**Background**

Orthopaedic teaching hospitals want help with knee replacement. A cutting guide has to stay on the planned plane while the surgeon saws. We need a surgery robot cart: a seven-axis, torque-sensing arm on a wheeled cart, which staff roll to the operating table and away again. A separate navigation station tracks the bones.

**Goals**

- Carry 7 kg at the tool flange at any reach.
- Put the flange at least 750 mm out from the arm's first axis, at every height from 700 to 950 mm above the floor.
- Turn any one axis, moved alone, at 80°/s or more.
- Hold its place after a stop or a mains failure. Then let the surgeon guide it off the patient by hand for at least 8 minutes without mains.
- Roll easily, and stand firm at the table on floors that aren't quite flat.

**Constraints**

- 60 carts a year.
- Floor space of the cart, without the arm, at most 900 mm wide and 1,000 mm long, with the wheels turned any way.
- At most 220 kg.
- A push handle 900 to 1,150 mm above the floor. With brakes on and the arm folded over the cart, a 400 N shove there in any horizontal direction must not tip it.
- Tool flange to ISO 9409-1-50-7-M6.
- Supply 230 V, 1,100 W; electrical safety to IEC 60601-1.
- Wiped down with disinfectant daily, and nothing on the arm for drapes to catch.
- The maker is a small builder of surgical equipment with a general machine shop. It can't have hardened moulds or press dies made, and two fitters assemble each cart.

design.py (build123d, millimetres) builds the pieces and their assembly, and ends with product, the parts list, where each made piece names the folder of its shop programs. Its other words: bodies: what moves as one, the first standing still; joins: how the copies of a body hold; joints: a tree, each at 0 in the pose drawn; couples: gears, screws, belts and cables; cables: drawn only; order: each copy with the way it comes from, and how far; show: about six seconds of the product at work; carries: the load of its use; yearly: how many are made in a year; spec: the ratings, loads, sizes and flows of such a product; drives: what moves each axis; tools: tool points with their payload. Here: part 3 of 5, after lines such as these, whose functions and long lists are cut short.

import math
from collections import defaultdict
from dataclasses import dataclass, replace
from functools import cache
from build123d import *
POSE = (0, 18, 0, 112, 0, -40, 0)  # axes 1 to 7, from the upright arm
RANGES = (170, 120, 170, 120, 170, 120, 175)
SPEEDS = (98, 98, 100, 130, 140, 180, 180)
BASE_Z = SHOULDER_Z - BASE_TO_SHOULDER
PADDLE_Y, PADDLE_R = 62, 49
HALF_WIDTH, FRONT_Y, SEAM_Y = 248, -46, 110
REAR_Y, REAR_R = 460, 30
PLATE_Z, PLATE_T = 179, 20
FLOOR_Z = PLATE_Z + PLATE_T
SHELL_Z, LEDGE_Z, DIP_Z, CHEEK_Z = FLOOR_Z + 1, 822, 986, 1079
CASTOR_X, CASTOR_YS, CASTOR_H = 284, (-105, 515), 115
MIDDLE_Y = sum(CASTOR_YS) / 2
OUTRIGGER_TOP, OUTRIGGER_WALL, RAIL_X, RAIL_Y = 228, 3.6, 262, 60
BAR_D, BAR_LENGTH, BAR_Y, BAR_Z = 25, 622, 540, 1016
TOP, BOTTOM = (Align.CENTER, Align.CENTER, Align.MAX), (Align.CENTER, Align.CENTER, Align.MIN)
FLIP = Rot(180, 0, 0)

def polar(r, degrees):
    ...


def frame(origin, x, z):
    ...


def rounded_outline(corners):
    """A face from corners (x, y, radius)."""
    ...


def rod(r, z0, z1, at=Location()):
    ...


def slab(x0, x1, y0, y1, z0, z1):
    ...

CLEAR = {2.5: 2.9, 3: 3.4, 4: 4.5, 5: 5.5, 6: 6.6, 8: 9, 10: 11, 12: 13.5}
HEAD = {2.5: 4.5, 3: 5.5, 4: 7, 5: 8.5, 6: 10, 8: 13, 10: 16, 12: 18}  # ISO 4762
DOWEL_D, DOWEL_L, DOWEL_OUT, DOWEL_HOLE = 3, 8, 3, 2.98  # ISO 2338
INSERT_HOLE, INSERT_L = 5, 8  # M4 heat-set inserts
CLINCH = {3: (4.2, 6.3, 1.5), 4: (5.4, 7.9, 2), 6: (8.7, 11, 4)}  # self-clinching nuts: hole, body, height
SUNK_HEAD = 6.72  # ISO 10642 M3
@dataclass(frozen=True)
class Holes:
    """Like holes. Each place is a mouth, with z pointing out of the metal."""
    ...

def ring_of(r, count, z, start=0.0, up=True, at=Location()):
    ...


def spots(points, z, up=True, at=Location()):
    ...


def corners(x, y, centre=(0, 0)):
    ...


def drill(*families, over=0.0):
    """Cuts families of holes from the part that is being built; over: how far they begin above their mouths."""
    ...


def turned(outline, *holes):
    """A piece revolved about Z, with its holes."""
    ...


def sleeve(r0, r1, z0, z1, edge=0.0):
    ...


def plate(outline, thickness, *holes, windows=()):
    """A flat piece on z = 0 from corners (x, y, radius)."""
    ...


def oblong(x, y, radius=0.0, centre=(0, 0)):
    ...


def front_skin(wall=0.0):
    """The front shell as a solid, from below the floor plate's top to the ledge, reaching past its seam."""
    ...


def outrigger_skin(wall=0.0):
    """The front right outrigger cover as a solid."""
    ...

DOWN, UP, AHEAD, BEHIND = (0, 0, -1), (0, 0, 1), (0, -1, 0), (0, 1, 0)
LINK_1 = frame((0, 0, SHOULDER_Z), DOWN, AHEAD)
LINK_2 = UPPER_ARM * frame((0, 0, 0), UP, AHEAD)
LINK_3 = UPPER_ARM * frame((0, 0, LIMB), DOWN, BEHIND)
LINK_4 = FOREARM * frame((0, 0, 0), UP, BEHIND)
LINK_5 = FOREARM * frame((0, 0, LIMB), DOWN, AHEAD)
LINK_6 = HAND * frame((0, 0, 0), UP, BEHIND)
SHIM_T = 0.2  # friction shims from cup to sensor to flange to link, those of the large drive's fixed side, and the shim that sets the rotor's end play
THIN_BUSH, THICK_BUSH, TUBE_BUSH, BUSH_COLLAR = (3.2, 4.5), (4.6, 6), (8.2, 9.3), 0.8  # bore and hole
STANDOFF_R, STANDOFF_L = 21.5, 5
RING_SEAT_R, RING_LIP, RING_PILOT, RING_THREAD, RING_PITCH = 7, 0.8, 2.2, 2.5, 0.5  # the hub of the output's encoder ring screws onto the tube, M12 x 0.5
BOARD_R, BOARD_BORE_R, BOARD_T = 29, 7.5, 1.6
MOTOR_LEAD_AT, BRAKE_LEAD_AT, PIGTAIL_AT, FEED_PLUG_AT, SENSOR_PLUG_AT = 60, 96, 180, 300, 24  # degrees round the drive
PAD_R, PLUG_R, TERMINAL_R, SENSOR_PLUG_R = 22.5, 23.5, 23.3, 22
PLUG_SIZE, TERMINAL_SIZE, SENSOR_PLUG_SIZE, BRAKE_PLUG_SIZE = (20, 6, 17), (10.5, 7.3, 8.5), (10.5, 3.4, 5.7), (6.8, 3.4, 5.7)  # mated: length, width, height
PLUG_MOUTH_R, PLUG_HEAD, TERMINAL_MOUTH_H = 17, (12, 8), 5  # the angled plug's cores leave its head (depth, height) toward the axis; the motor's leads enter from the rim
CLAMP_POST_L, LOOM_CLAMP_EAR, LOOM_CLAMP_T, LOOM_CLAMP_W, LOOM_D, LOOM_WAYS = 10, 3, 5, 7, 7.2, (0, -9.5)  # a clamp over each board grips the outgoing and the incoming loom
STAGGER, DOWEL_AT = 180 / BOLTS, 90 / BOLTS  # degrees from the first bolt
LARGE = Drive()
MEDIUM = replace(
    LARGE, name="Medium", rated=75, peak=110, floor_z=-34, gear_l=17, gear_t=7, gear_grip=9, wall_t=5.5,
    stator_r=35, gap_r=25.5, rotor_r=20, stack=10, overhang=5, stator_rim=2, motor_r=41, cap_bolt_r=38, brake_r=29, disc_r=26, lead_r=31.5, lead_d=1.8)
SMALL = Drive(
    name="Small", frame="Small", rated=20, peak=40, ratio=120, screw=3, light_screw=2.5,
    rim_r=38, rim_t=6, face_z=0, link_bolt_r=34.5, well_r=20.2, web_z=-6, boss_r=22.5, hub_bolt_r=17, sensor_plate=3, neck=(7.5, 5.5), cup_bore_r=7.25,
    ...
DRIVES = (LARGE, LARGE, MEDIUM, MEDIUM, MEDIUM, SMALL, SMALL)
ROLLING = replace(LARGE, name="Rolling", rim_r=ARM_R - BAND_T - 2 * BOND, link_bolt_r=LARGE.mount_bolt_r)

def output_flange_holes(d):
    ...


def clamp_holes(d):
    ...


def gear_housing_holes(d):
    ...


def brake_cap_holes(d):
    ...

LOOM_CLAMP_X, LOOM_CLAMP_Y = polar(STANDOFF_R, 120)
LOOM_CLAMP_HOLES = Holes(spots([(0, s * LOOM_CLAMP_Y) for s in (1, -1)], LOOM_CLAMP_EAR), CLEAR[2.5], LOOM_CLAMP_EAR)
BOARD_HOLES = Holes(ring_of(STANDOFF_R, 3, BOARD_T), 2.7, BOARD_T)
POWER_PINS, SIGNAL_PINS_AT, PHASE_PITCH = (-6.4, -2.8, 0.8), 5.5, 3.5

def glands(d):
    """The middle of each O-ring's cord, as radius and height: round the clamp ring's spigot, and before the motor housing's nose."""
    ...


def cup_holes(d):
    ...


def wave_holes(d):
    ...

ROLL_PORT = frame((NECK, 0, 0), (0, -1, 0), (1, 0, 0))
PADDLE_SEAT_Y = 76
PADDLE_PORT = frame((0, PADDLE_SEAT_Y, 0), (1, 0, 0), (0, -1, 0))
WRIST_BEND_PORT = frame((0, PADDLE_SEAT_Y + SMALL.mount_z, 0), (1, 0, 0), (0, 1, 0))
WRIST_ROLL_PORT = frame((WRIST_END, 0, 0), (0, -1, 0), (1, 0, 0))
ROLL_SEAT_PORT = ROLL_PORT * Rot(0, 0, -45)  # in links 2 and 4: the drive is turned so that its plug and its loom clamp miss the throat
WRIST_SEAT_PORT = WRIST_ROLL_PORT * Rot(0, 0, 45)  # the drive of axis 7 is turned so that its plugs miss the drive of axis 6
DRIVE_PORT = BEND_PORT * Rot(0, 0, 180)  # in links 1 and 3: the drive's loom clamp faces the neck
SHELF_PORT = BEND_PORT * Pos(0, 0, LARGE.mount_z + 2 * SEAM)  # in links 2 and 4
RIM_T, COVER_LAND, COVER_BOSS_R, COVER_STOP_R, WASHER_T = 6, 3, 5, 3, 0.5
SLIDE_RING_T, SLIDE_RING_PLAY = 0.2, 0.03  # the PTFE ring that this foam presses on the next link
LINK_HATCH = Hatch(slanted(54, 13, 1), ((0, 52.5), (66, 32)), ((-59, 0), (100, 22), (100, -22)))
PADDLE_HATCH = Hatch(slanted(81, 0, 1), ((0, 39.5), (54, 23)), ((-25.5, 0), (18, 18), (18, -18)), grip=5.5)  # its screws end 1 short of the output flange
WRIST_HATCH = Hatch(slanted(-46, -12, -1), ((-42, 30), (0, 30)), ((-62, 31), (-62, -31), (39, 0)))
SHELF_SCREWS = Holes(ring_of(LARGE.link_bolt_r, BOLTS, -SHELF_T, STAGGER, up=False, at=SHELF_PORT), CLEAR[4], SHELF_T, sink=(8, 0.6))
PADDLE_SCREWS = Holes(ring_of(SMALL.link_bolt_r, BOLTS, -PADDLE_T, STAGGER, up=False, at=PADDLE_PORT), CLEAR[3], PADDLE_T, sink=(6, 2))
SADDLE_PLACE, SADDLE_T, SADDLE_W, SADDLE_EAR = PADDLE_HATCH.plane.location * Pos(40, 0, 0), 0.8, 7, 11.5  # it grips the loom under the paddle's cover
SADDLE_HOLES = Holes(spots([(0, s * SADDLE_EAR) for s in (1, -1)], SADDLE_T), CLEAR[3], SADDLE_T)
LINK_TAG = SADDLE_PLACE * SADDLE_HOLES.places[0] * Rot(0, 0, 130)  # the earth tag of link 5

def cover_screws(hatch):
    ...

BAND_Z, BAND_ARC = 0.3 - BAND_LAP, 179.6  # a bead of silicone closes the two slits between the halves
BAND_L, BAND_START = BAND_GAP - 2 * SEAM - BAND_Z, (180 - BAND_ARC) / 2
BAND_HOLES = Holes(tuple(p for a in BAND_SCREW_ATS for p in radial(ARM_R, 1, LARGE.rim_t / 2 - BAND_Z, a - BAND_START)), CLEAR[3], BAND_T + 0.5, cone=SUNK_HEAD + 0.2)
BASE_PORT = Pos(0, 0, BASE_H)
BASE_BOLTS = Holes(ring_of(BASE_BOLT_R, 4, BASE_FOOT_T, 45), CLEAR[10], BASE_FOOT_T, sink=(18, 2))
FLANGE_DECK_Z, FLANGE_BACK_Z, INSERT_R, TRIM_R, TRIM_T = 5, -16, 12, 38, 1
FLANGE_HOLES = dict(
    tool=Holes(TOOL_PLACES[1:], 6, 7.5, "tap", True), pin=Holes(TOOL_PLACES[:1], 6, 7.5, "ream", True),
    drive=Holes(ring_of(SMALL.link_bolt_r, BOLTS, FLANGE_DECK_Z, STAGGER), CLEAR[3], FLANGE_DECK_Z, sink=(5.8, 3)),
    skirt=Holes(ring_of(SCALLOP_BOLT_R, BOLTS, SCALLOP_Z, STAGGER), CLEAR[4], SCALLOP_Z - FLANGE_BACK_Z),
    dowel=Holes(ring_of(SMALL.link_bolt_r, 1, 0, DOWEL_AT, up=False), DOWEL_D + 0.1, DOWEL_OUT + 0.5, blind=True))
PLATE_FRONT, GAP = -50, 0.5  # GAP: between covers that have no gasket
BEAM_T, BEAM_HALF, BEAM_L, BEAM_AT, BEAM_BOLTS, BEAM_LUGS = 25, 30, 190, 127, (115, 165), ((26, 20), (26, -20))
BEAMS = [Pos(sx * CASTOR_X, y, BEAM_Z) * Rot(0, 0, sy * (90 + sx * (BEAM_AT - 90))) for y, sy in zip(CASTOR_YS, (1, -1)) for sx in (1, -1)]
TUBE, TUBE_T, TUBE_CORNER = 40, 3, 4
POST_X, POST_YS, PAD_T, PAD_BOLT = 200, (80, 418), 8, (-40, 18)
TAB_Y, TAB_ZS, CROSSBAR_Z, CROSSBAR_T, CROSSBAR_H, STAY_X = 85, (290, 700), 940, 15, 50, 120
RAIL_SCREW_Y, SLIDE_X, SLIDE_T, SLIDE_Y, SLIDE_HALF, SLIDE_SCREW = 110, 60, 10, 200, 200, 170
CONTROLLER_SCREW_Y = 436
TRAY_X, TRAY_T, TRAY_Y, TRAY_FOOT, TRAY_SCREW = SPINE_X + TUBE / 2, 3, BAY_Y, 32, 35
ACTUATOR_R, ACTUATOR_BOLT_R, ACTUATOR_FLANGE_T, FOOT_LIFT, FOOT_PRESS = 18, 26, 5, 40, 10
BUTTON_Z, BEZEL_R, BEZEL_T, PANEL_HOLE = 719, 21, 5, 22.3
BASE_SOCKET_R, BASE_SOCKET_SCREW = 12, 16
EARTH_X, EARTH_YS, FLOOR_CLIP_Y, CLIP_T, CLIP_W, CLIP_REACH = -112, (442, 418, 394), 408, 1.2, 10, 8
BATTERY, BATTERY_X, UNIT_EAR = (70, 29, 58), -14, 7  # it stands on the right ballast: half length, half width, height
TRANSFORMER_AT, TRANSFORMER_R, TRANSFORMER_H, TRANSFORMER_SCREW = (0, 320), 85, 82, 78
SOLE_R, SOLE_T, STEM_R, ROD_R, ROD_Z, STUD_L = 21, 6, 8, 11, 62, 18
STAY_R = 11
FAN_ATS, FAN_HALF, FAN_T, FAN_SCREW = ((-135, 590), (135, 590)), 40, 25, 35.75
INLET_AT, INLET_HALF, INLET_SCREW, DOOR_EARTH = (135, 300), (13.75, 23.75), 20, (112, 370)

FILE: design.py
BEZEL_OUTLINE = [(PANEL_HOLE / 2, 0, 0.3), (BEZEL_R, 0, 0.3), (BEZEL_R, BEZEL_T + 1, 2), (14.3, BEZEL_T + 1, 0.5), (14.3, 3), (PANEL_HOLE / 2, 3, 0.3)]


def make_bezel():
    return turned(BEZEL_OUTLINE)


OUTRIGGER_BOSSES = [tuple((BEAMS[0] * Pos(u, v, 0)).position)[:2] for u, v in BEAM_LUGS]


def make_outrigger_cover(rear, left):
    """The front right cover; the others are its mirror images, the rear ones cut to the body's round corner."""
    corner = rounded_outline([(0, 2 * MIDDLE_Y - REAR_Y - GAP, 0), (HALF_WIDTH + GAP, 2 * MIDDLE_Y - REAR_Y - GAP, REAR_R + GAP), (HALF_WIDTH + GAP, 200, 0), (0, 200, 0)])
    body = Pos(0, 0, PLATE_Z - 1) * Solid.extrude(corner, (0, 0, 100)) if rear else Pos(GAP + 0.2, -GAP - 0.2, 0) * front_skin()
    with BuildPart() as cover:
        add(outrigger_skin() & slab(0, 400, -200, RAIL_Y, 0, 400))
        add(outrigger_skin(OUTRIGGER_WALL), mode=Mode.SUBTRACT)
        add(slab(0, 200, PLATE_FRONT - 1, 200, 0, SHELL_Z), mode=Mode.SUBTRACT)
        add(body, mode=Mode.SUBTRACT)
        with Locations(*[(*p, PLATE_Z) for p in OUTRIGGER_BOSSES]):
            Cylinder(7, OUTRIGGER_TOP - 1 - PLATE_Z, align=BOTTOM)
        drill(Holes(spots(OUTRIGGER_BOSSES, PLATE_Z, up=False), INSERT_HOLE, INSERT_L + 4))
        if rear != left:
            mirror(about=Plane.YZ, mode=Mode.REPLACE)
    return cover.part


# ---------------------------------------------------------------- Push bar
BAR_WALL, BAR_CAP_T, YOKE_T = 2, 3, 10
CLAMP_X, CLAMP_T, CLAMP_FOOT, CLAMP_R, CLAMP_EAR, CLAMP_BORE, SLIT, CLAMP_SCREW, PINCH_SCREW = 187, 15, 57, 19, 30, BAR_D + 0.05, 2, 9, 21  # the long feet leave 45 for the fingers between bar and yoke
YOKE_Y = BAR_Y - CLAMP_FOOT - YOKE_T
YOKE_SIDE = [(150, CROSSBAR_Z - 22, 20), (CLAMP_X + 18, BAR_Z - 45, 20), (CLAMP_X + 18, BAR_Z + 22, 8), (CLAMP_X - 18, BAR_Z + 22, 8), (CLAMP_X - 18, BAR_Z - 10, 8)]
YOKE_OUTLINE = YOKE_SIDE + [(-x, y, r) for x, y, r in YOKE_SIDE[::-1]]
YOKE_HOLES = dict(
    stays=Holes(spots([(s * STAY_X, CROSSBAR_Z) for s in (1, -1)], YOKE_T), CLEAR[10], YOKE_T),
    clamps=Holes(spots(corners(CLAMP_X, CLAMP_SCREW, (0, BAR_Z)), 0, up=False), CLEAR[6], YOKE_T))
STAY_L = YOKE_Y - POST_YS[1] - CROSSBAR_T / 2
STAY_OUTLINE = sleeve(5.5, STAY_R, 0, STAY_L, 0.5)
CLAMP_OUTLINE = [(-CLAMP_FOOT, -CLAMP_EAR, 2), (CLAMP_R, -CLAMP_EAR, 2), (CLAMP_R, CLAMP_R, CLAMP_R - 1), (-CLAMP_FOOT, CLAMP_R, 2)]
CLAMP_HOLES = dict(
    foot=Holes(tuple(Pos(-CLAMP_FOOT, s * CLAMP_SCREW, CLAMP_T / 2) * Rot(0, -90, 0) for s in (1, -1)), 6, 12, "tap", True),
    pinch=Holes((Pos(CLAMP_R, -PINCH_SCREW, CLAMP_T / 2) * Rot(0, 90, 0),), CLEAR[6], CLAMP_R),
    thread=Holes((Pos(0, -PINCH_SCREW, CLAMP_T / 2) * Rot(0, 90, 0),), 6, 14, "tap", True))
BAR_CAP_OUTLINE = [(0, -8), (BAR_D / 2 - BAR_WALL - 0.1, -8, 0.5), (BAR_D / 2 - BAR_WALL - 0.1, 0), (BAR_D / 2, 0), (BAR_D / 2, BAR_CAP_T, 1.5), (0, BAR_CAP_T)]


def make_yoke():
    return plate(YOKE_OUTLINE, YOKE_T, *YOKE_HOLES.values())


def make_stay():
    return turned(STAY_OUTLINE)


def make_bar_clamp():
    """A slit collar round the bar, with its foot toward -x."""
    with BuildPart() as clamp:
        with BuildSketch():
            add(rounded_outline(CLAMP_OUTLINE))
            Circle(CLAMP_BORE / 2, mode=Mode.SUBTRACT)
            Rectangle(SLIT, CLAMP_EAR, align=(Align.CENTER, Align.MAX), mode=Mode.SUBTRACT)
        extrude(amount=CLAMP_T)
        drill(*CLAMP_HOLES.values())
    return clamp.part


def make_push_bar():
    return turned(sleeve(BAR_D / 2 - BAR_WALL, BAR_D / 2, 0, BAR_LENGTH - 2 * BAR_CAP_T))


def make_bar_cap():
    return turned(BAR_CAP_OUTLINE)


# ================================================================ Bought parts
TAG_T = 1
BUTTON_HEAD = {3: (5.7, 1.65), 4: (7.6, 2.2), 5: (9.5, 2.75), 6: (10.5, 3.3)}  # ISO 7380
KEY = {2.5: 2, 3: 2.5, 4: 3, 5: 4, 6: 5, 8: 6, 10: 8, 12: 10}


def hexagon(across):
    return Face(Wire.make_polygon([polar(across / math.sqrt(3), 60 * k) for k in range(6)]))


def make_screw(d, length):
    """ISO 4762."""
    with BuildPart() as screw:
        add(turned([(0, -length), (d / 2, -length, 0.12 * d), (d / 2, 0), (HEAD[d] / 2, 0), (HEAD[d] / 2, d, 0.08 * d), (0, d)]))
        extrude(Pos(0, 0, d) * hexagon(KEY[d]), -0.55 * d, mode=Mode.SUBTRACT)
    return screw.part


def make_button_screw(d, length):
    """ISO 7380."""
    across, high = BUTTON_HEAD[d]
    with BuildPart() as screw:
        add(turned([(0, -length), (d / 2, -length, 0.12 * d), (d / 2, 0), (across / 2, 0), (across / 2, 0.15 * high), (0.42 * across, 0.6 * high), (0.25 * across, high), (0, high)]))
        extrude(Pos(0, 0, high) * hexagon(KEY[d] * 0.8), -0.6 * high, mode=Mode.SUBTRACT)
    return screw.part


def make_sunk_screw(d, length):
    """ISO 10642."""
    with BuildPart() as screw:
        add(turned([(0, -length), (d / 2, -length, 0.1 * d), (d / 2, (d - SUNK_HEAD) / 2), (SUNK_HEAD / 2, 0), (0, 0)]))
        extrude(hexagon(KEY[d] * 0.8), -1.1, mode=Mode.SUBTRACT)
    return screw.part


def make_clinch_nut(d):
    hole, body, height = CLINCH[d]
    return turned([(d / 2, -0.9), (hole / 2, -0.9), (hole / 2, 0), (body / 2, 0), (body / 2, height), (d / 2, height)])


def make_lock_nut(d, across, height, collar):
    """ISO 10511."""
    with BuildPart() as nut:
        add(make_nut(d, across, height))
        add(turned([(d / 2, height), (0.47 * across, height), (0.4 * across, height + collar), (d / 2, height + collar)]))
    return nut.part


def make_sealing_washer():
    return turned(sleeve(1.6, 3, 0, WASHER_T))


def make_cable_clip(d, width=CLIP_W, reach=CLIP_REACH, screw=4):
    """A P-clip, drawn shut; the cable runs along y."""
    with BuildPart() as clip:
        with BuildSketch(Plane.XZ):
            Rectangle(d / 2 + reach + width / 2, 2 * CLIP_T, align=(Align.MIN, Align.MIN))
            with Locations((0, d / 2 + CLIP_T)):
                Circle(d / 2 + CLIP_T)
                Circle(d / 2, mode=Mode.SUBTRACT)
        extrude(amount=width / 2, both=True)
        drill(clip_hole(d, reach, screw))
    return clip.part


def clip_hole(d, reach=CLIP_REACH, screw=4):
    return Holes(spots([(d / 2 + reach, 0)], 2 * CLIP_T), screw + 0.4, 2 * CLIP_T)


LEAD_CLIP_D, LEAD_CLIP_W, LEAD_CLIP_REACH = 4, 6, 5.5  # it grips the tool flange's leads, under a screw of the loom clamp of axis 6
LEAD_CLIP_PLACE = Pos(0, LOOM_CLAMP_Y + LEAD_CLIP_D / 2 + LEAD_CLIP_REACH, LOOM_CLAMP_EAR) * Rot(0, 0, -90)


def make_dowel(d, length):
    return turned(sleeve(0, d / 2, 0, length, 0.1 * d))


def make_insert():
    return turned(sleeve(2, INSERT_HOLE / 2, -INSERT_L, 0))


def make_standoff(d, length, across, stud):
    with BuildPart() as standoff:
        extrude(hexagon(across), length)
        Cylinder(d / 2, stud, align=TOP)
        drill(Holes(spots([(0, 0)], length), d, min(length - 0.5, 12)))
    return standoff.part


def make_plug(length, width, height):
    """A keyed plug in its socket on the board."""
    with BuildPart() as plug:
        Box(width, length, height, align=BOTTOM)
        chamfer(plug.edges().filter_by(Axis.Z).group_by(Axis.X)[0], 1)
    return plug.part


def make_angled_plug():
    """Its head holds the flag contacts' crimps."""
    (length, _, height), (depth, head) = PLUG_SIZE, PLUG_HEAD
    with BuildPart() as plug:
        add(make_plug(*PLUG_SIZE))
        with Locations((PLUG_MOUTH_R - PLUG_R + depth / 2, 0, height)):
            Box(depth, length, head, align=TOP)
        chamfer(plug.edges().group_by(Axis.Z)[-1], 1)
    return plug.part


def make_terminal():
    length, width, height = TERMINAL_SIZE
    with BuildPart() as terminal:
        Box(width, length, height, align=BOTTOM)
        chamfer(terminal.edges().group_by(Axis.Z)[-1].filter_by(Axis.Y), 1.5)
        drill(Holes(spots([(0, k * PHASE_PITCH) for k in (-1, 0, 1)], height), 2.6, 1))  # its screws
    return terminal.part


def make_saddle():
    """The loom runs along x, and is wrapped with silicone tape where it is gripped."""
    r = LOOM_D / 2
    with BuildPart() as saddle:
        add(plate(oblong(SADDLE_W / 2, SADDLE_EAR + SADDLE_W / 2, 3), SADDLE_T, SADDLE_HOLES))
        for half, mode in ((r + SADDLE_T, Mode.ADD), (r, Mode.SUBTRACT)):
            with BuildSketch(Plane.YZ):
                Rectangle(2 * half, r, align=(Align.CENTER, Align.MIN))
                with Locations((0, r)):
                    Circle(half)
                split(bisect_by=Plane.XZ, keep=Keep.BOTTOM)
            extrude(amount=SADDLE_W / 2, both=True, mode=mode)
    return saddle.part


WHEEL_R, TREAD_R, WHEEL_IN, WHEEL_OUT, TRAIL, CASTOR_R, AXLE_R, STEM_L = 50, 44, 16, 38, 33, 26, 5, 60
AXLE = Pos(-TRAIL, 0, WHEEL_R) * Rot(90, 0, 0)


def make_castor_stem():
    return turned([(0, CASTOR_H - 40), (6, CASTOR_H - 40), (6, CASTOR_H - 4), (CASTOR_R, CASTOR_H - 4, 0.8), (CASTOR_R, CASTOR_H, 0.5), (6, CASTOR_H), (6, CASTOR_H + STEM_L, 1), (0, CASTOR_H + STEM_L)])


def make_castor_body():
    with BuildPart() as body:
        with BuildSketch(Plane.XZ):  # the hood between the wheels
            with Locations((-TRAIL, WHEEL_R)):
                Circle(WHEEL_R + 5)
            with Locations((-TRAIL, WHEEL_R + 30)):
                Rectangle(4 * WHEEL_R, 84, mode=Mode.INTERSECT)
        extrude(amount=WHEEL_IN - 0.5, both=True)
        add(turned([(0, 60), (CASTOR_R, 60, 4), (CASTOR_R, CASTOR_H - 4.05, 0.8), (0, CASTOR_H - 4.05)]))
        add([rod(WHEEL_R + 1, s * (WHEEL_IN - 0.5), s * WHEEL_OUT, AXLE) for s in (1, -1)], mode=Mode.SUBTRACT)
        add([rod(AXLE_R + 0.03, -WHEEL_OUT, WHEEL_OUT, AXLE), rod(6.03, CASTOR_H - 40.05, CASTOR_H)], mode=Mode.SUBTRACT)
    return body.part


def make_castor_wheels():
    side = [(AXLE_R, WHEEL_IN - 0.4), (20, WHEEL_IN - 0.4), (20, WHEEL_IN), (WHEEL_R, WHEEL_IN, 3), (WHEEL_R, WHEEL_OUT - 2, 3),
            (TREAD_R + 0.6, WHEEL_OUT - 1.7), (TREAD_R, WHEEL_OUT - 2.6), (TREAD_R - 0.6, WHEEL_OUT - 1.6), (21, WHEEL_OUT), (20, WHEEL_OUT - 2), (19, WHEEL_OUT), (10, WHEEL_OUT + 1.5), (0, WHEEL_OUT + 2)]
    return turned(side + [(r, -z, *c) for r, z, *c in side[::-1]])


def make_castor_pedal():
    """It locks wheels and swivel inside the castor; its stroke is left out."""
    with BuildPart() as pedal:
        with BuildSketch(Plane.XZ):
            add(rounded_outline([(-112, 56, 1.5), (-102, 63, 8), (-90, 62, 0), (-87, 74, 20), (-75, 90, 1), (-68, 84, 0), (-80, 46, 0), (-99, 48, 8)]))
        extrude(amount=WHEEL_IN - 2, both=True)
        add(rod(WHEEL_R + 5, -WHEEL_IN, WHEEL_IN, AXLE), mode=Mode.SUBTRACT)
    return pedal.part


ACTUATOR_ZS = (118, 335)
ACTUATOR_HOLES = Holes(ring_of(ACTUATOR_BOLT_R, 4, PLATE_Z - ACTUATOR_FLANGE_T, 45, up=False), CLEAR[6], ACTUATOR_FLANGE_T)


def make_actuator_case():
    low, high, flange, bore = *ACTUATOR_ZS, PLATE_Z - ACTUATOR_FLANGE_T, ROD_R + 0.04
    return turned([(bore, low), (ACTUATOR_R, low, 1), (ACTUATOR_R, flange), (ACTUATOR_BOLT_R + 6, flange, 0.5), (ACTUATOR_BOLT_R + 6, PLATE_Z), (ACTUATOR_R, PLATE_Z),
                   (ACTUATOR_R, high, 2), (0, high), (0, 200 + FOOT_LIFT), (bore, 200 + FOOT_LIFT)], ACTUATOR_HOLES)


def make_actuator_rod():
    return turned([(5.3, ROD_Z, 0.5), (ROD_R, ROD_Z, 1), (ROD_R, 200), (0, 200), (0, ROD_Z + STUD_L + 5), (5, ROD_Z + STUD_L + 5), (5, ROD_Z + 4), (5.3, ROD_Z + 4)])


CONTROLLER_HALF, CONTROLLER_YS, CONTROLLER_ZS = 90, (-25, 420), (FLOOR_Z + SLIDE_T, 690)
CONTROLLER_PORTS = {"mains": (-62, 662), "arm": (-28, 655), "button": (25, 655), "network": (62, 668), "stop": (62, 641), "back-up": (0, 677)}  # x and z of the angled plugs on its rear face
PORT_R, PORT_L, PORT_LEAD_Y, CONTROLLER_FOOT_T = 11, 33, 446, 5
CONTROLLER_HOLES = Holes(spots([(s * SLIDE_X, CONTROLLER_SCREW_Y) for s in (1, -1)], FLOOR_Z + CONTROLLER_FOOT_T), CLEAR[8], CONTROLLER_FOOT_T)


def make_controller():
    """Its top is a closed lid. It slides on its rails between the trays, and two angle feet at its rear hold it."""
    rear = CONTROLLER_YS[1]
    with BuildPart() as case:
        add(slab(-CONTROLLER_HALF, CONTROLLER_HALF, *CONTROLLER_YS, *CONTROLLER_ZS))
        fillet(case.edges().filter_by(Axis.Y), 3)
        add([slab(-TRAY_X + GAP, TRAY_X - GAP, 100, rear - 30, z, z + 16) for z in (350, 548)])  # slide strips
        add([rod(PORT_R, 0, PORT_L, frame((x, rear, z), (1, 0, 0), BEHIND)) for x, z in CONTROLLER_PORTS.values()])
        add([slab(-60, 60, rear - 3, rear, z, z + 8) for z in range(260, 620, 30)], mode=Mode.SUBTRACT)  # louvres
        for x in (SLIDE_X, -SLIDE_X):
            add([slab(x - 14, x + 14, rear, rear + CONTROLLER_FOOT_T, FLOOR_Z, FLOOR_Z + 50), slab(x - 14, x + 14, rear, CONTROLLER_SCREW_Y + 12, FLOOR_Z, FLOOR_Z + CONTROLLER_FOOT_T)])
        drill(CONTROLLER_HOLES)
    return case.part


def unit_holes(half):
    return Holes(spots([(s * (half + UNIT_EAR), 0) for s in (1, -1)], 2), CLEAR[4], 2)


def make_unit(half, high, deep):
    """A cased unit with two mounting ears."""
    with BuildPart() as unit:
        Box(2 * half, 2 * high, deep, align=BOTTOM)
        chamfer(unit.edges().group_by(Axis.Z)[-1], 2)
        add(plate(oblong(half + 13, 12, 3), 2, unit_holes(half)))
    return unit.part


TRANSFORMER_HOLES = Holes(spots(corners(TRANSFORMER_SCREW, TRANSFORMER_SCREW), 3), CLEAR[6], 3)


def make_transformer():
    with BuildPart() as transformer:
        add(plate(oblong(TRANSFORMER_R + 3, TRANSFORMER_R + 3, 8), 3, TRANSFORMER_HOLES))
        add(turned([(0, 3), (TRANSFORMER_R, 3, 8), (TRANSFORMER_R, TRANSFORMER_H, 12), (34, TRANSFORMER_H), (28, TRANSFORMER_H - 6), (0, TRANSFORMER_H - 6)]))
    return transformer.part


FAN_HOLES = Holes(spots(corners(FAN_SCREW, FAN_SCREW), -FAN_T, up=False), CLEAR[4], FAN_T)

def make_fan():
    with BuildPart() as fan:
        add(Pos(0, 0, -FAN_T) * plate(oblong(FAN_HALF, FAN_HALF, 4), FAN_T))
        add(turned(sleeve(16, FAN_HALF - 2, -FAN_T, 0)), mode=Mode.SUBTRACT)
        with BuildSketch(Plane.XY.offset(-FAN_T + 4)):  # blades and struts
            with PolarLocations(27, 7):
                Rectangle(24, 9)
        extrude(amount=FAN_T - 10)
        drill(FAN_HOLES)
    return fan.part


INLET_HOLES, INLET_DEPTH = Holes(spots([(s * INLET_SCREW, 0) for s in (1, -1)], 3), CLEAR[3], 3), 45


def make_mains_inlet():
    """IEC 60320 C14, with a notch that locks the cord, and switch, fuses and filter."""
    with BuildPart() as inlet:
        add(plate(oblong(INLET_SCREW + 5, INLET_HALF[1] + 2, 4), 3, INLET_HOLES))
        add(Pos(0, 0, -INLET_DEPTH) * plate(oblong(INLET_HALF[0] - 0.2, INLET_HALF[1] - 0.2, 2), INLET_DEPTH))
        add(slab(-12, 12, -20, -4, -14, 3), mode=Mode.SUBTRACT)
        add(slab(-10, 10, 6, 20, 3, 7))
    return inlet.part


FITTING_L = 32


def make_fitting(head):
    """A button or socket for a 22 mm hole; head is its outline outside the panel. What moves in it is left out."""
    return turned([(0, -FITTING_L), (9.5, -FITTING_L), (9.5, -18), (11, -18, 0.5), (11, 0), *head])


FITTING_HEADS = {"Stop button": [(15, 0), (15, 12), (11, 12), (11, 18), (20, 18), (20, 28, 4), (0, 31)],
                 "Foot switch": [(14.5, 0), (14.5, 9, 1), (6, 9), (5, 22), (0, 22)],
                 "Power switch": [(15, 0), (15, 10, 1), (9, 10), (8, 20, 1), (0, 20)],
                 "Network socket": [(14, 0), (14, 4, 1), (8, 4), (8, -10), (0, -10)],
                 "Pedal socket": [(14, 0), (14, 5, 1), (7, 5), (7, -8), (0, -8)],
                 "Guide button": [(14, 0), (14, 4, 1), (10, 4), (10, 2.5), (9, 2.5), (8.5, 3.6), (3, 4), (3, 3), (0, 3)]}


def make_nut(d, across, height):
    with BuildPart() as nut:
        extrude(hexagon(across), height)
        Cylinder(d / 2, height, align=BOTTOM, mode=Mode.SUBTRACT)
    return nut.part


def make_tube_plug():
    """Its ribs grip the tube's bore."""
    bore = TUBE / 2 - TUBE_T
    with BuildPart() as plug:
        add(plate(oblong(TUBE / 2, TUBE / 2, TUBE_CORNER), 3))
        add(Pos(0, 0, -12) * plate(oblong(bore, bore, 3), 12, windows=[oblong(bore - 2, bore - 2, 1)]))
    return plug.part


BASE_SOCKET_HOLES = Holes(spots(corners(BASE_SOCKET_SCREW, BASE_SOCKET_SCREW), -4, up=False), CLEAR[5], 4)


def make_base_socket():
    """The arm's connector, with the cable's angled plug on it."""
    with BuildPart() as socket:
        add(Pos(0, 0, -4) * plate(oblong(22, 22, 5), 4))
        add([rod(BASE_SOCKET_R, -38, 8), rod(9, 0, 40, Pos(0, 0, -27) * Rot(-90, 0, 0))])
        drill(BASE_SOCKET_HOLES)
    return socket.part


def make_earth_tag(d):
    """A ring terminal for a screw of this size."""
    side = [(-1, 1, 0.98), (1, 1, 0.5), (4 / 3, 0.5, 0), (10 / 3, 0.5, 0)]
    return plate([(d * x, d * y, d * r) for x, y, r in [(x, -y, r) for x, y, r in side] + side[::-1]], TAG_T, Holes(spots([(0, 0)], TAG_T), d + 0.4, TAG_T))


# ================================================================ Where each copy goes, and in which order
places, bodies, joins, joints, couples, drives, cables, order = defaultdict(list), defaultdict(list), [], [], [], [], [], []
WORLD, CART = Location(), "cart"


def put(piece, place, body=CART):
    places[piece].append(place)
    bodies[body].append(f"{piece}-{len(places[piece])}")
    return bodies[body][-1]


def point(at, x=0.0, y=0.0, z=0.0):
    return [round(v, 3) for v in (at * Pos(x, y, z)).position]


def way(at, direction=UP):
    return [round(v, 6) for v in (at * Pos(*direction)).position - at.position]


def step(copies, at=None, direction=UP, travel=30):
    copies = [copies] if isinstance(copies, str) else list(copies)
    return {"put": copies, "from": way(at, direction), "travel": travel} if at else {"put": copies}


def group(name, steps):
    return {"group": name, "steps": steps}


def screws(holes, at, d, length, body=CART, kind="Screw", reach=1, lift=0.0):
    """Puts a screw into each hole, lift above its seat; those that point the same way go in in one step."""
    sets = defaultdict(list)
    for seat_place in (p * Pos(0, 0, lift) for p in holes.seats):
        sets[tuple(round(v, 3) for v in way(at * seat_place))].append((put(f"{kind} M{d}x{length}", at * seat_place, body), at * seat_place))
    return [step([name for name, _ in like], like[0][1], UP, length + (holes.sink[1] if holes.sink else 0) + reach) for like in sets.values()]


def join(kind, host, *copies):
    joins.extend([copy, host, kind] for copy in copies)


def cable(d, finish, *stations):
    """Each station: body, frame, point and heading in that frame."""
    cables.append({"d": d, "finish": finish, "through": [[body, point(at, *p), way(at, tuple(Vector(*heading).normalized()))] for body, at, p, heading in stations]})


def build_drive(axis, fixed, out, carrier, output):
    """One joint's cartridge. fixed: its frame on the link that carries it; out: the same frame, turned with the output."""
    d, rotor_body = DRIVES[axis - 1], f"rotor {axis}"
    size, shared, big = d.name, d.frame, d is not SMALL
    face = ROLLING if big and axis % 2 else LARGE if big else SMALL  # its output flange
    here = lambda piece, z=0.0: put(piece, fixed * Pos(0, 0, z), carrier)
    turning = lambda piece, z=0.0: put(piece, fixed * Pos(0, 0, z), rotor_body)
    driven = lambda piece, z=0.0: put(piece, out * Pos(0, 0, z), output)
    front, rear = (lambda copies, travel=20: step(copies, fixed, UP, travel)), (lambda copies, travel=20: step(copies, fixed, DOWN, travel))

    shaft, rotor = turning(f"{size} rotor shaft"), turning(f"{size} rotor")
    cap, brake, disc = here(f"{size} brake cap", d.brake_back), here(f"{size} brake", d.brake_back), turning(f"{size} brake disc", d.brake_back)
    rear_rings = [here("Rear bearing outer ring", d.rear_bearing_z), turning("Rear bearing inner ring", d.rear_bearing_z)]
    tube_rings = [turning("Tube bearing outer ring", d.magnet_z), driven("Tube bearing inner ring", d.magnet_z)]
    shim, tube_seal = here("Bearing shim", d.rear_bearing_z - SHIM_T), turning("Tube seal", d.seal_floor)
    bushes = [put(piece, fixed * Pos(0, 0, d.brake_back) * brake_cap_holes(d)[way_in].places[0], carrier) for piece, way_in in (("Thick bush" if big else "Thin bush", "motor"), ("Thin bush", "brake"))]
    cup_shim, sensor_shim = driven(f"{shared} cup shim", d.cup_z), driven(f"{shared} sensor shim", d.web_z - SHIM_T)
    mouths = [driven("Tube bush", d.well_z), put("Tube bush", out * Pos(0, 0, d.ring_z) * FLIP, output)]
    standoffs = [put("Board standoff", p, carrier) for p in ring_of(STANDOFF_R, 3, d.cap_back, up=False, at=fixed)]
    flange, hub, tube, cup = driven(f"{face.name} output flange"), driven(f"{shared} output hub"), driven(f"{size} cable tube", d.tube_back), driven(f"{size} flexspline")
    rollers = [here(f"{shared} roller bearing outer ring", d.bearing_back), driven(f"{shared} roller bearing inner ring", d.bearing_back)]
    motor, stator = here(f"{size} motor housing"), here(f"{size} stator")
    front_rings = [here(f"{shared} front bearing outer ring", d.front_bearing_z), turning(f"{shared} front bearing inner ring", d.front_bearing_z)]
    rotor_seal = put(f"{shared} rotor seal", fixed * Pos(0, 0, d.rotor_seal_z) * FLIP, carrier)
    o_rings = {gland: here(f"{shared} {gland} O-ring", z) for gland, (_, z) in glands(d).items()}
    wave, spline, gear = turning(f"{size} wave generator"), here(f"{size} circular spline"), here(f"{size} gear housing")
    clamp, seal = here(f"{shared} clamp ring"), here(f"{shared} lip seal", d.bearing_z + 1 + d.clamp_t - d.seal[1])
    sensor, foil = driven(f"{shared} torque sensor"), put(f"{shared} gauge foil", out * Rot(0, 0, -90), output)
    lead_sleeve = put(f"{shared} lead sleeve", out * Pos(d.gauge_hole_r, 0, d.hub_z), output)
    motor_magnet, output_magnet, ring_hub = turning("Motor encoder ring", d.magnet_z), driven("Output encoder ring", d.ring_z), driven("Encoder hub", d.ring_z)
    ring_shim = driven("Encoder shim", d.ring_z + RING_LIP)
    board_place = fixed * Pos(0, 0, d.board_z) * FLIP
    board = put("Joint board", board_place, carrier)
    on_board = lambda piece, r, angle: put(piece, fixed * Rot(0, 0, angle) * Pos(r, 0, d.board_top) * FLIP, carrier)
    plugs = [on_board("Angled harness plug" if axis < len(DRIVES) else "Straight harness plug", PLUG_R, FEED_PLUG_AT), on_board("Sensor plug", SENSOR_PLUG_R, SENSOR_PLUG_AT),
             on_board("Motor terminal", TERMINAL_R, MOTOR_LEAD_AT), on_board("Brake plug", PAD_R, BRAKE_LEAD_AT)]
    flange_pin = put("Dowel 3x8", out * Rot(0, 0, DOWEL_AT) * Pos(face.link_bolt_r, 0, DOWEL_OUT - DOWEL_L), output)
    mount_pin = put("Dowel 3x8", fixed * gear_housing_holes(d)["dowel"].places[0] * Pos(0, 0, -d.mount_t - DOWEL_OUT), carrier)
    if axis < len(DRIVES):  # the last board's loom doesn't twist, and needs no clamp
        parting = fixed * Pos(LOOM_CLAMP_X, 0, d.clamp_z)
        halves = (parting, parting * Rot(0, 180, 0))
        board_screws = [*screws(replace(BOARD_HOLES, places=BOARD_HOLES.places[:1]), board_place, 2.5, 5, carrier),
                        rear([put("Clamp post", board_place * p, carrier) for p in BOARD_HOLES.places[1:]], 8)]
        loom_clamp, plain = [rear(put("Loom clamp", half, carrier)) for half in halves], LOOM_CLAMP_HOLES
        if d is SMALL:
            clip, plain = halves[1] * LEAD_CLIP_PLACE, replace(plain, places=plain.places[1:])
            loom_clamp += [rear(put("Lead clip", clip, carrier)), *screws(clip_hole(LEAD_CLIP_D, LEAD_CLIP_REACH), clip, 2.5, 16, carrier)]
        loom_clamp += screws(plain, halves[1], 2.5, 12, carrier)
    else:
        board_screws, loom_clamp = screws(BOARD_HOLES, board_place, 2.5, 5, carrier), []

    for kind, host, *copies in (("glue", shaft, rotor, motor_magnet), ("glue", motor, stator), ("glue", tube, sensor, mouths[0]), ("glue", ring_hub, output_magnet, mouths[1]), ("glue", sensor, foil, lead_sleeve), ("glue", cap, *bushes),
                                ("press", shaft, front_rings[1], rear_rings[1], tube_rings[0], tube_seal),
                                ("press", clamp, seal), ("press", motor, rotor_seal), ("press", flange, flange_pin), ("press", gear, mount_pin), ("solder", board, *plugs)):
        join(kind, host, *copies)
    # The cup is meshed with the circular spline first; the wave generator follows on its motor, turning slowly, and the gear's screws are tightened while it runs.
    order.extend([
        group(f"rotor {axis}", [step(shaft), rear(rotor, 45), front(tube_seal), front(front_rings), rear([brake, disc], 25), rear(rear_rings)]),
        group(f"cap {axis}", [step(cap), front(shim), rear(bushes, 8)]),
        group(f"motor {axis}", [
            step(motor), front(rotor_seal), rear(stator, 50), rear(f"@rotor {axis}", 60), rear(f"@cap {axis}", 30), rear(standoffs, 8),
            *screws(brake_cap_holes(d)["screws"], fixed * Pos(0, 0, d.brake_back), d.light_screw, 8, carrier, "Button screw" if big else "Screw"), rear(motor_magnet),
            front(wave), *screws(wave_holes(d), fixed, d.light_screw, 14 if big else 12, rotor_body)]),
        group(f"cup {axis}", [step(sensor), step(foil, out, (1, 0, 0), 35), front(lead_sleeve, 25), rear(hub, 25), rear(cup_shim), rear(cup, 40), *screws(cup_holes(d), out, d.cup_screw, 14 if big else 10, output), rear(tube, 60)]),
        group(f"board {axis}", [step(board), rear(plugs, 10)]),
        group(f"encoder {axis}", [step(ring_hub), rear(output_magnet)]),
        group(f"drive {axis}", [
            step(gear), *([rear(here(f"{size} gear shim", d.gear_back + d.gear_t))] if d.fixed_shim else []), rear(spline), front(f"@cup {axis}", 115), rear(o_rings["motor"]), rear(f"@motor {axis}", 80),
            *screws(gear_housing_holes(d)["gear"], fixed, d.gear_screw, round(d.floor_z - d.gear_back + d.gear_grip), carrier),
            front(rollers, 30), front(o_rings["clamp"]), front(clamp), front(seal), *screws(clamp_holes(d)["screws"], fixed, d.light_screw, 8, carrier),
            front(sensor_shim), front(flange), *screws(output_flange_holes(d)["hub"], out, d.screw, 20 if big else 14, output), front(flange_pin), rear(mount_pin),
            rear(tube_rings), rear(f"@board {axis}"), *board_screws, rear(ring_shim), rear(f"@encoder {axis}"), front(mouths[0]), rear(mouths[1]), *loom_clamp]),
        *([front(here(f"{size} mount shim", d.mount_z))] if d.fixed_shim else []),
        front(f"@drive {axis}", 120), *screws(gear_housing_holes(d)["mount"], fixed, d.screw, 16 if big else 12, carrier, reach=30 if face is ROLLING else 1),
        *([front(driven(f"{face.name} link shim", d.face_z))] if big else [])])

    name = AXES[axis - 1]
    joints.append({"name": f"{name} rotor", "type": "hinge", "on": carrier, "moves": rotor_body, "at": point(fixed, z=d.stack_z), "axis": way(fixed)})
    couples.append({"follows": f"{name} rotor", "drive": name, "ratio": -d.ratio * SENSES[axis - 1], "between": [wave, cup], "unit": True})
    drives.append({"joint": name, "by": [stator, rotor], "rated": d.rated, "peak": d.peak, "speed": SPEEDS[axis - 1], "brake": True})

    def round_the_edge(size, r, angle, apart, edge):
        """A lead from its bush at radius r to the radius edge, outside the board; one that comes up under the board first runs out beneath it."""
        bend = 3.3 * size
        level = d.cap_back - BUSH_COLLAR - bend + size / 2
        under = [((x, apart * share, level), (1, 0, 0)) for x, share in ((r + bend, 0.55), (edge - bend, 0.75))] + [((edge, apart, level - bend), DOWN)]
        return [(carrier, fixed * Rot(0, 0, angle), p, heading) for p, heading in under * (r < BOARD_R)]

    def into_brake_plug(size, r, apart):
        edge, top, at = BOARD_R + 3.3 * size, d.board_top - BRAKE_PLUG_SIZE[2], fixed * Rot(0, 0, BRAKE_LEAD_AT)
        over = [((edge, apart, top + 1), DOWN), (((edge + PAD_R) / 2, apart, top + 0.5 - (edge - PAD_R) / 2), (-1, 0, 0)), ((PAD_R, apart, top), UP)]
        return round_the_edge(size, r, BRAKE_LEAD_AT, apart, edge) + [(carrier, at, p, heading) for p, heading in over]

    through_bush = lambda r, angle: [(carrier, fixed * Rot(0, 0, MOTOR_LEAD_AT) * Pos(d.lead_r, 0, 0), (*polar(r, angle), z), DOWN) for z in (d.winding_back, d.cap_back - BUSH_COLLAR / 2)]
    for k in (-1, 0, 1):
        mouth = (carrier, fixed * Rot(0, 0, MOTOR_LEAD_AT), (TERMINAL_R + TERMINAL_SIZE[1] / 2, k * PHASE_PITCH, d.board_top - TERMINAL_MOUTH_H), (-1, 0.3 * k, -0.3) if big else (-1, 0, 0))
        cable(d.lead_d, "orange silicone", *through_bush(0.58 * d.lead_d, 120 * k), *round_the_edge(d.lead_d, d.lead_r, MOTOR_LEAD_AT, PHASE_PITCH * k, BOARD_R + 1.6), mouth)
    for k in (-1, 1):
        aside = [(carrier, fixed, (*polar(max(d.lead_r, BOARD_R + 1.5) + k / 3, MOTOR_LEAD_AT + 20), d.board_z + 1.8), (*polar(1, MOTOR_LEAD_AT + 105), -0.2))]
        cable(0.5, "white silicone", *through_bush(d.bush[0] / 2 - 0.3, 60 + 30 * k), *aside, *into_brake_plug(0.8, BOARD_R + 1, 0.6 * k - 1.3))  # the winding's thermistor
        cable(0.9, "red silicone", *((carrier, fixed * Rot(0, 0, BRAKE_LEAD_AT), (PAD_R, 0.6 * k, z), DOWN) for z in (d.brake_back, d.cap_back - BUSH_COLLAR / 2)),
              *into_brake_plug(0.9, PAD_R, 0.6 * k + 1.3))


def band(link, body, seal):
    """The band that hides the screws of a rolling joint and carries the gap's seal; it is screwed to the output flange's rim."""
    steps = []
    for side in (link * ROLL_PORT * Rot(0, 0, a) for a in (0, 180)):
        half = side * Rot(0, 0, BAND_START) * Pos(0, 0, BAND_Z)
        copy = put("Band half", half, body)
        join("glue", copy, seal)
        steps += [step(copy, side, BEHIND, 80), *screws(BAND_HOLES, half, 3, 8, body, "Sunk screw", lift=-0.1)]
    return steps


def screws_from_the_gap(out, body, length=12):
    """The screws of a rolling joint go in sideways behind the output flange, before the band closes the gap."""
    holes = output_flange_holes(ROLLING)["link"]
    return [{"put": [put(f"Screw M{ROLLING.screw}x{length}", out * p, body)], "path": [way(out * p, (0, 0, length + holes.sink[1] + 1)), way(out, (p.position.X, p.position.Y, 0))]} for p in holes.seats]


def on_the_bench(name, start):
    """Makes one group of the steps since start."""
    bench, order[start:] = order[start:], []
    order.extend([*(s for s in bench if "group" in s), group(name, [s for s in bench if "group" not in s])])


def stuck_on(host, piece, place, body, direction=UP):
    """A self-adhesive seal."""
    copy = put(piece, place, body)
    join("glue", host, copy)
    return step(copy, place, direction, 15)


def gap_seal(size, face, body):
    """A slide ring on the face that it runs on, and the foam behind it, which sticks to the other side of the gap. Gives the foam and the two steps."""
    ring, foam = put(f"{size} slide ring", face * Pos(0, 0, SLIDE_RING_PLAY), body), put(f"{size} seal", face * Pos(0, 0, SLIDE_RING_PLAY + SLIDE_RING_T), body)
    join("glue", foam, ring)
    return foam, [step(copy, face, UP, 50) for copy in (ring, foam)]


def cover(piece, host, link, hatch, body):
    face, holes = link * hatch.plane.location, cover_screws(hatch)
    return [stuck_on(host, f"{piece} gasket", face, body), step(put(f"{piece} cover", link, body), face, UP, 40),
            step([put("Sealing washer", link * p, body) for p in holes.seats], face, UP, 60), *screws(holes, link, 3, 10, body, lift=WASHER_T)]


AXES = ("base turn", "shoulder", "upper arm roll", "elbow", "forearm roll", "wrist bend", "flange roll")
SENSES = (1, -1, 1, 1, 1, -1, 1)  # of each drive's output against its axis
BASE = Pos(0, 0, BASE_Z)
LINKS = (LINK_1, LINK_2, LINK_3, LINK_4, LINK_5, LINK_6)
FLANGE = LINK_6 * WRIST_ROLL_PORT * Pos(0, 0, -SMALL.mount_z)
above_seat = lambda port, d: port * Pos(0, 0, -d.mount_z)
MOUNTS = [  # each drive: its fixed frame, its output's frame, and their two bodies
    (above_seat(BASE * BASE_PORT, LARGE), LINK_1 * ROLL_PORT * FLIP, CART, "link 1"),
    (above_seat(LINK_1 * DRIVE_PORT, LARGE), LINK_2 * SHELF_PORT * FLIP, "link 1", "link 2"),
    (above_seat(LINK_2 * ROLL_SEAT_PORT, MEDIUM), LINK_3 * ROLL_PORT * FLIP, "link 2", "link 3"),
    (above_seat(LINK_3 * DRIVE_PORT, MEDIUM), LINK_4 * SHELF_PORT * FLIP, "link 3", "link 4"),
    (above_seat(LINK_4 * ROLL_SEAT_PORT, MEDIUM), LINK_5 * ROLL_PORT * FLIP, "link 4", "link 5"),
    (above_seat(LINK_6 * WRIST_BEND_PORT, SMALL), LINK_5 * PADDLE_PORT * FLIP, "link 6", "link 5"),
    (above_seat(LINK_6 * WRIST_SEAT_PORT, SMALL), FLANGE, "link 6", "link 7")]


def build_arm():
    for k, name in enumerate(AXES):
        fixed = MOUNTS[k][0]
        joints.append({"name": name, "type": "hinge", "on": f"link {k}" if k else CART, "moves": f"link {k + 1}", "at": point(fixed, z=DRIVES[k].bearing_z - 5),
                       "axis": [1, 0, 0] if k % 2 else way(fixed), "range": [-RANGES[k] - POSE[k], RANGES[k] - POSE[k]]})
    start, last_cover = len(order), []  # a hatch stays open until the drive behind it is plugged in and the next link is screwed on
    order.append(step(put("Arm base", BASE)))
    for k in range(5):
        link, body, (fixed, out, *_) = LINKS[k], f"link {k + 1}", MOUNTS[k]
        seal, steps = gap_seal("Link", fixed * Pos(0, 0, LARGE.mount_z), body)
        order.extend(steps)
        build_drive(k + 1, *MOUNTS[k])
        copy = put(("Inner link", "Outer link", "Inner link", "Outer link", "Forearm link")[k], link, body)
        order.append(step(copy, fixed, UP, 50))
        if k % 2:
            join("glue", copy, seal)
            order.extend(screws(SHELF_SCREWS, link, 4, 14, body))
            last_cover = cover("Link", copy, link, LINK_HATCH, body)
        else:
            order.extend([*screws_from_the_gap(out, body), *band(link, body, seal), *last_cover])
        if k == 0:  # link 1 is screwed on through the base's open foot
            on_the_bench("base", start)
            order.extend([step("@base", WORLD, UP, 30), *screws(BASE_BOLTS, BASE, 10, 30)])
    bend_seal, steps = gap_seal("Wrist", LINK_5 * PADDLE_PORT * Pos(0, 0, PADDLE_SEAT_Y - PADDLE_Y), "link 6")
    order.extend(steps)

    start, wrist = len(order), put("Wrist link", LINK_6, "link 6")  # the wrist is built on the bench
    roll_seal, steps = gap_seal("Wrist", LINK_6 * WRIST_ROLL_PORT, "link 7")
    order.extend([step(wrist), *steps])
    build_drive(6, *MOUNTS[5])
    build_drive(7, *MOUNTS[6])
    flange, apron, insert = put("Tool flange", FLANGE, "link 7"), put("Flange skirt", FLANGE, "link 7"), put("Tool connector", FLANGE, "link 7")
    trim = put("Trim ring", FLANGE * Pos(0, 0, FLANGE_DECK_Z), "link 7")
    for kind, host, guest in (("glue", wrist, bend_seal), ("glue", apron, roll_seal), ("press", flange, insert), ("press", flange, trim)):
        join(kind, host, guest)
    order.extend([
        group("flange", [step(flange), step(apron, FLANGE, DOWN), *screws(FLANGE_HOLES["skirt"], FLANGE, 4, 14, "link 7"), step(insert, FLANGE)]),
        step("@flange", FLANGE, UP, 40), *screws(FLANGE_HOLES["drive"], FLANGE, 3, 8, "link 7"), step(trim, FLANGE)])
    on_the_bench("wrist", start)
    saddle = LINK_5 * SADDLE_PLACE
    order.extend([step("@wrist", LINK_5, AHEAD, 30), *screws(PADDLE_SCREWS, LINK_5, 3, 8, "link 5"), step(put("Cable saddle", saddle, "link 5"), saddle),
                  step(put("Earth tag M3", LINK_5 * LINK_TAG, "link 5"), saddle, UP, 10), *screws(replace(SADDLE_HOLES, places=SADDLE_HOLES.places[:1]), saddle, 3, 6, "link 5", lift=TAG_T),
                  *screws(replace(SADDLE_HOLES, places=SADDLE_HOLES.places[1:]), saddle, 3, 6, "link 5"),
                  *cover("Wrist", wrist, LINK_6, WRIST_HATCH, "link 6"), *cover("Paddle", copy, LINK_5, PADDLE_HATCH, "link 5")])


# A loom is loose cores in a braided sleeve, which twist freely: diameter, finish, and place in the bundle.
LOOM = ((2.6, "red plastic", (-1.5, -1.3)), (2.6, "black plastic", (1.5, -1.3)), (2.2, "yellow plastic", (-1.7, 1.3)), (3.2, "grey plastic", (1, 1.6)))
GAUGE_LEAD_D, GAUGE_LANES, SPARE_LANE = 0.6, ((-0.9, 2.8), (3.1, 0.1)), (0, -2.8)


def gauge_leads(*stations):
    """Two micro-coaxial leads side by side: the gauge's supply and its serial data."""
    for side, finish in ((1, "red plastic"), (-1, "blue plastic")):
        cable(GAUGE_LEAD_D, finish, *[(body, at, (x, y + side * GAUGE_LEAD_D / 2, z), heading) for body, at, (x, y, z), heading in stations])


def bundle(stations, side=None):
    """Gives the stations of a core that keeps its place in a bundle: lane(place, the slice of the stations that it shares)."""
    frames, before = [], None
    for body, at, p, heading in stations:
        spot, ahead = Vector(point(at, *p)), Vector(way(at, tuple(Vector(*heading).normalized())))
        side = side or Plane(spot, z_dir=ahead).x_dir
        for turn in ([(spot - before).normalized()] if before else []) + [ahead]:
            side = (side - turn * side.dot(turn)).normalized()
        frames.append((body, frame(spot, side, ahead)))
        before = spot
    return lambda at, part=slice(None): [(body, place, (*at, 0), UP) for body, place in frames[part]]


def loom(stations, *gauges, soldered=None):
    """Lays the cores side by side along the stations. soldered: the frame of the board from whose holes they start.
    gauges: a sensor's leads join them, as (their own first stations, the slice of these that they share, their own last stations)."""
    lane = bundle(stations, soldered and Vector(way(soldered, (*polar(1, PIGTAIL_AT), 0))))
    for (d, finish, at), hole in zip(LOOM, (*POWER_PINS, SIGNAL_PINS_AT)):
        cable(d, finish, *lane((0, hole) if soldered else at, slice(1)), *lane(at, slice(1, None)))
    for (first, shared, last), at in zip(gauges, GAUGE_LANES):
        gauge_leads(*first, *lane(at, shared), *last)
    return lane


def coil(body, at, r, rise, turns=1.0):
    """A service loop about z, from the x axis on: the slack that lets a drive be plugged in outside its seat."""
    count = round(4 * turns)
    return [(body, at, (*polar(r, 90 * k), rise * k / count), (*polar(r, 90 * k + 90), rise / turns / math.tau)) for k in range(count + 1)]
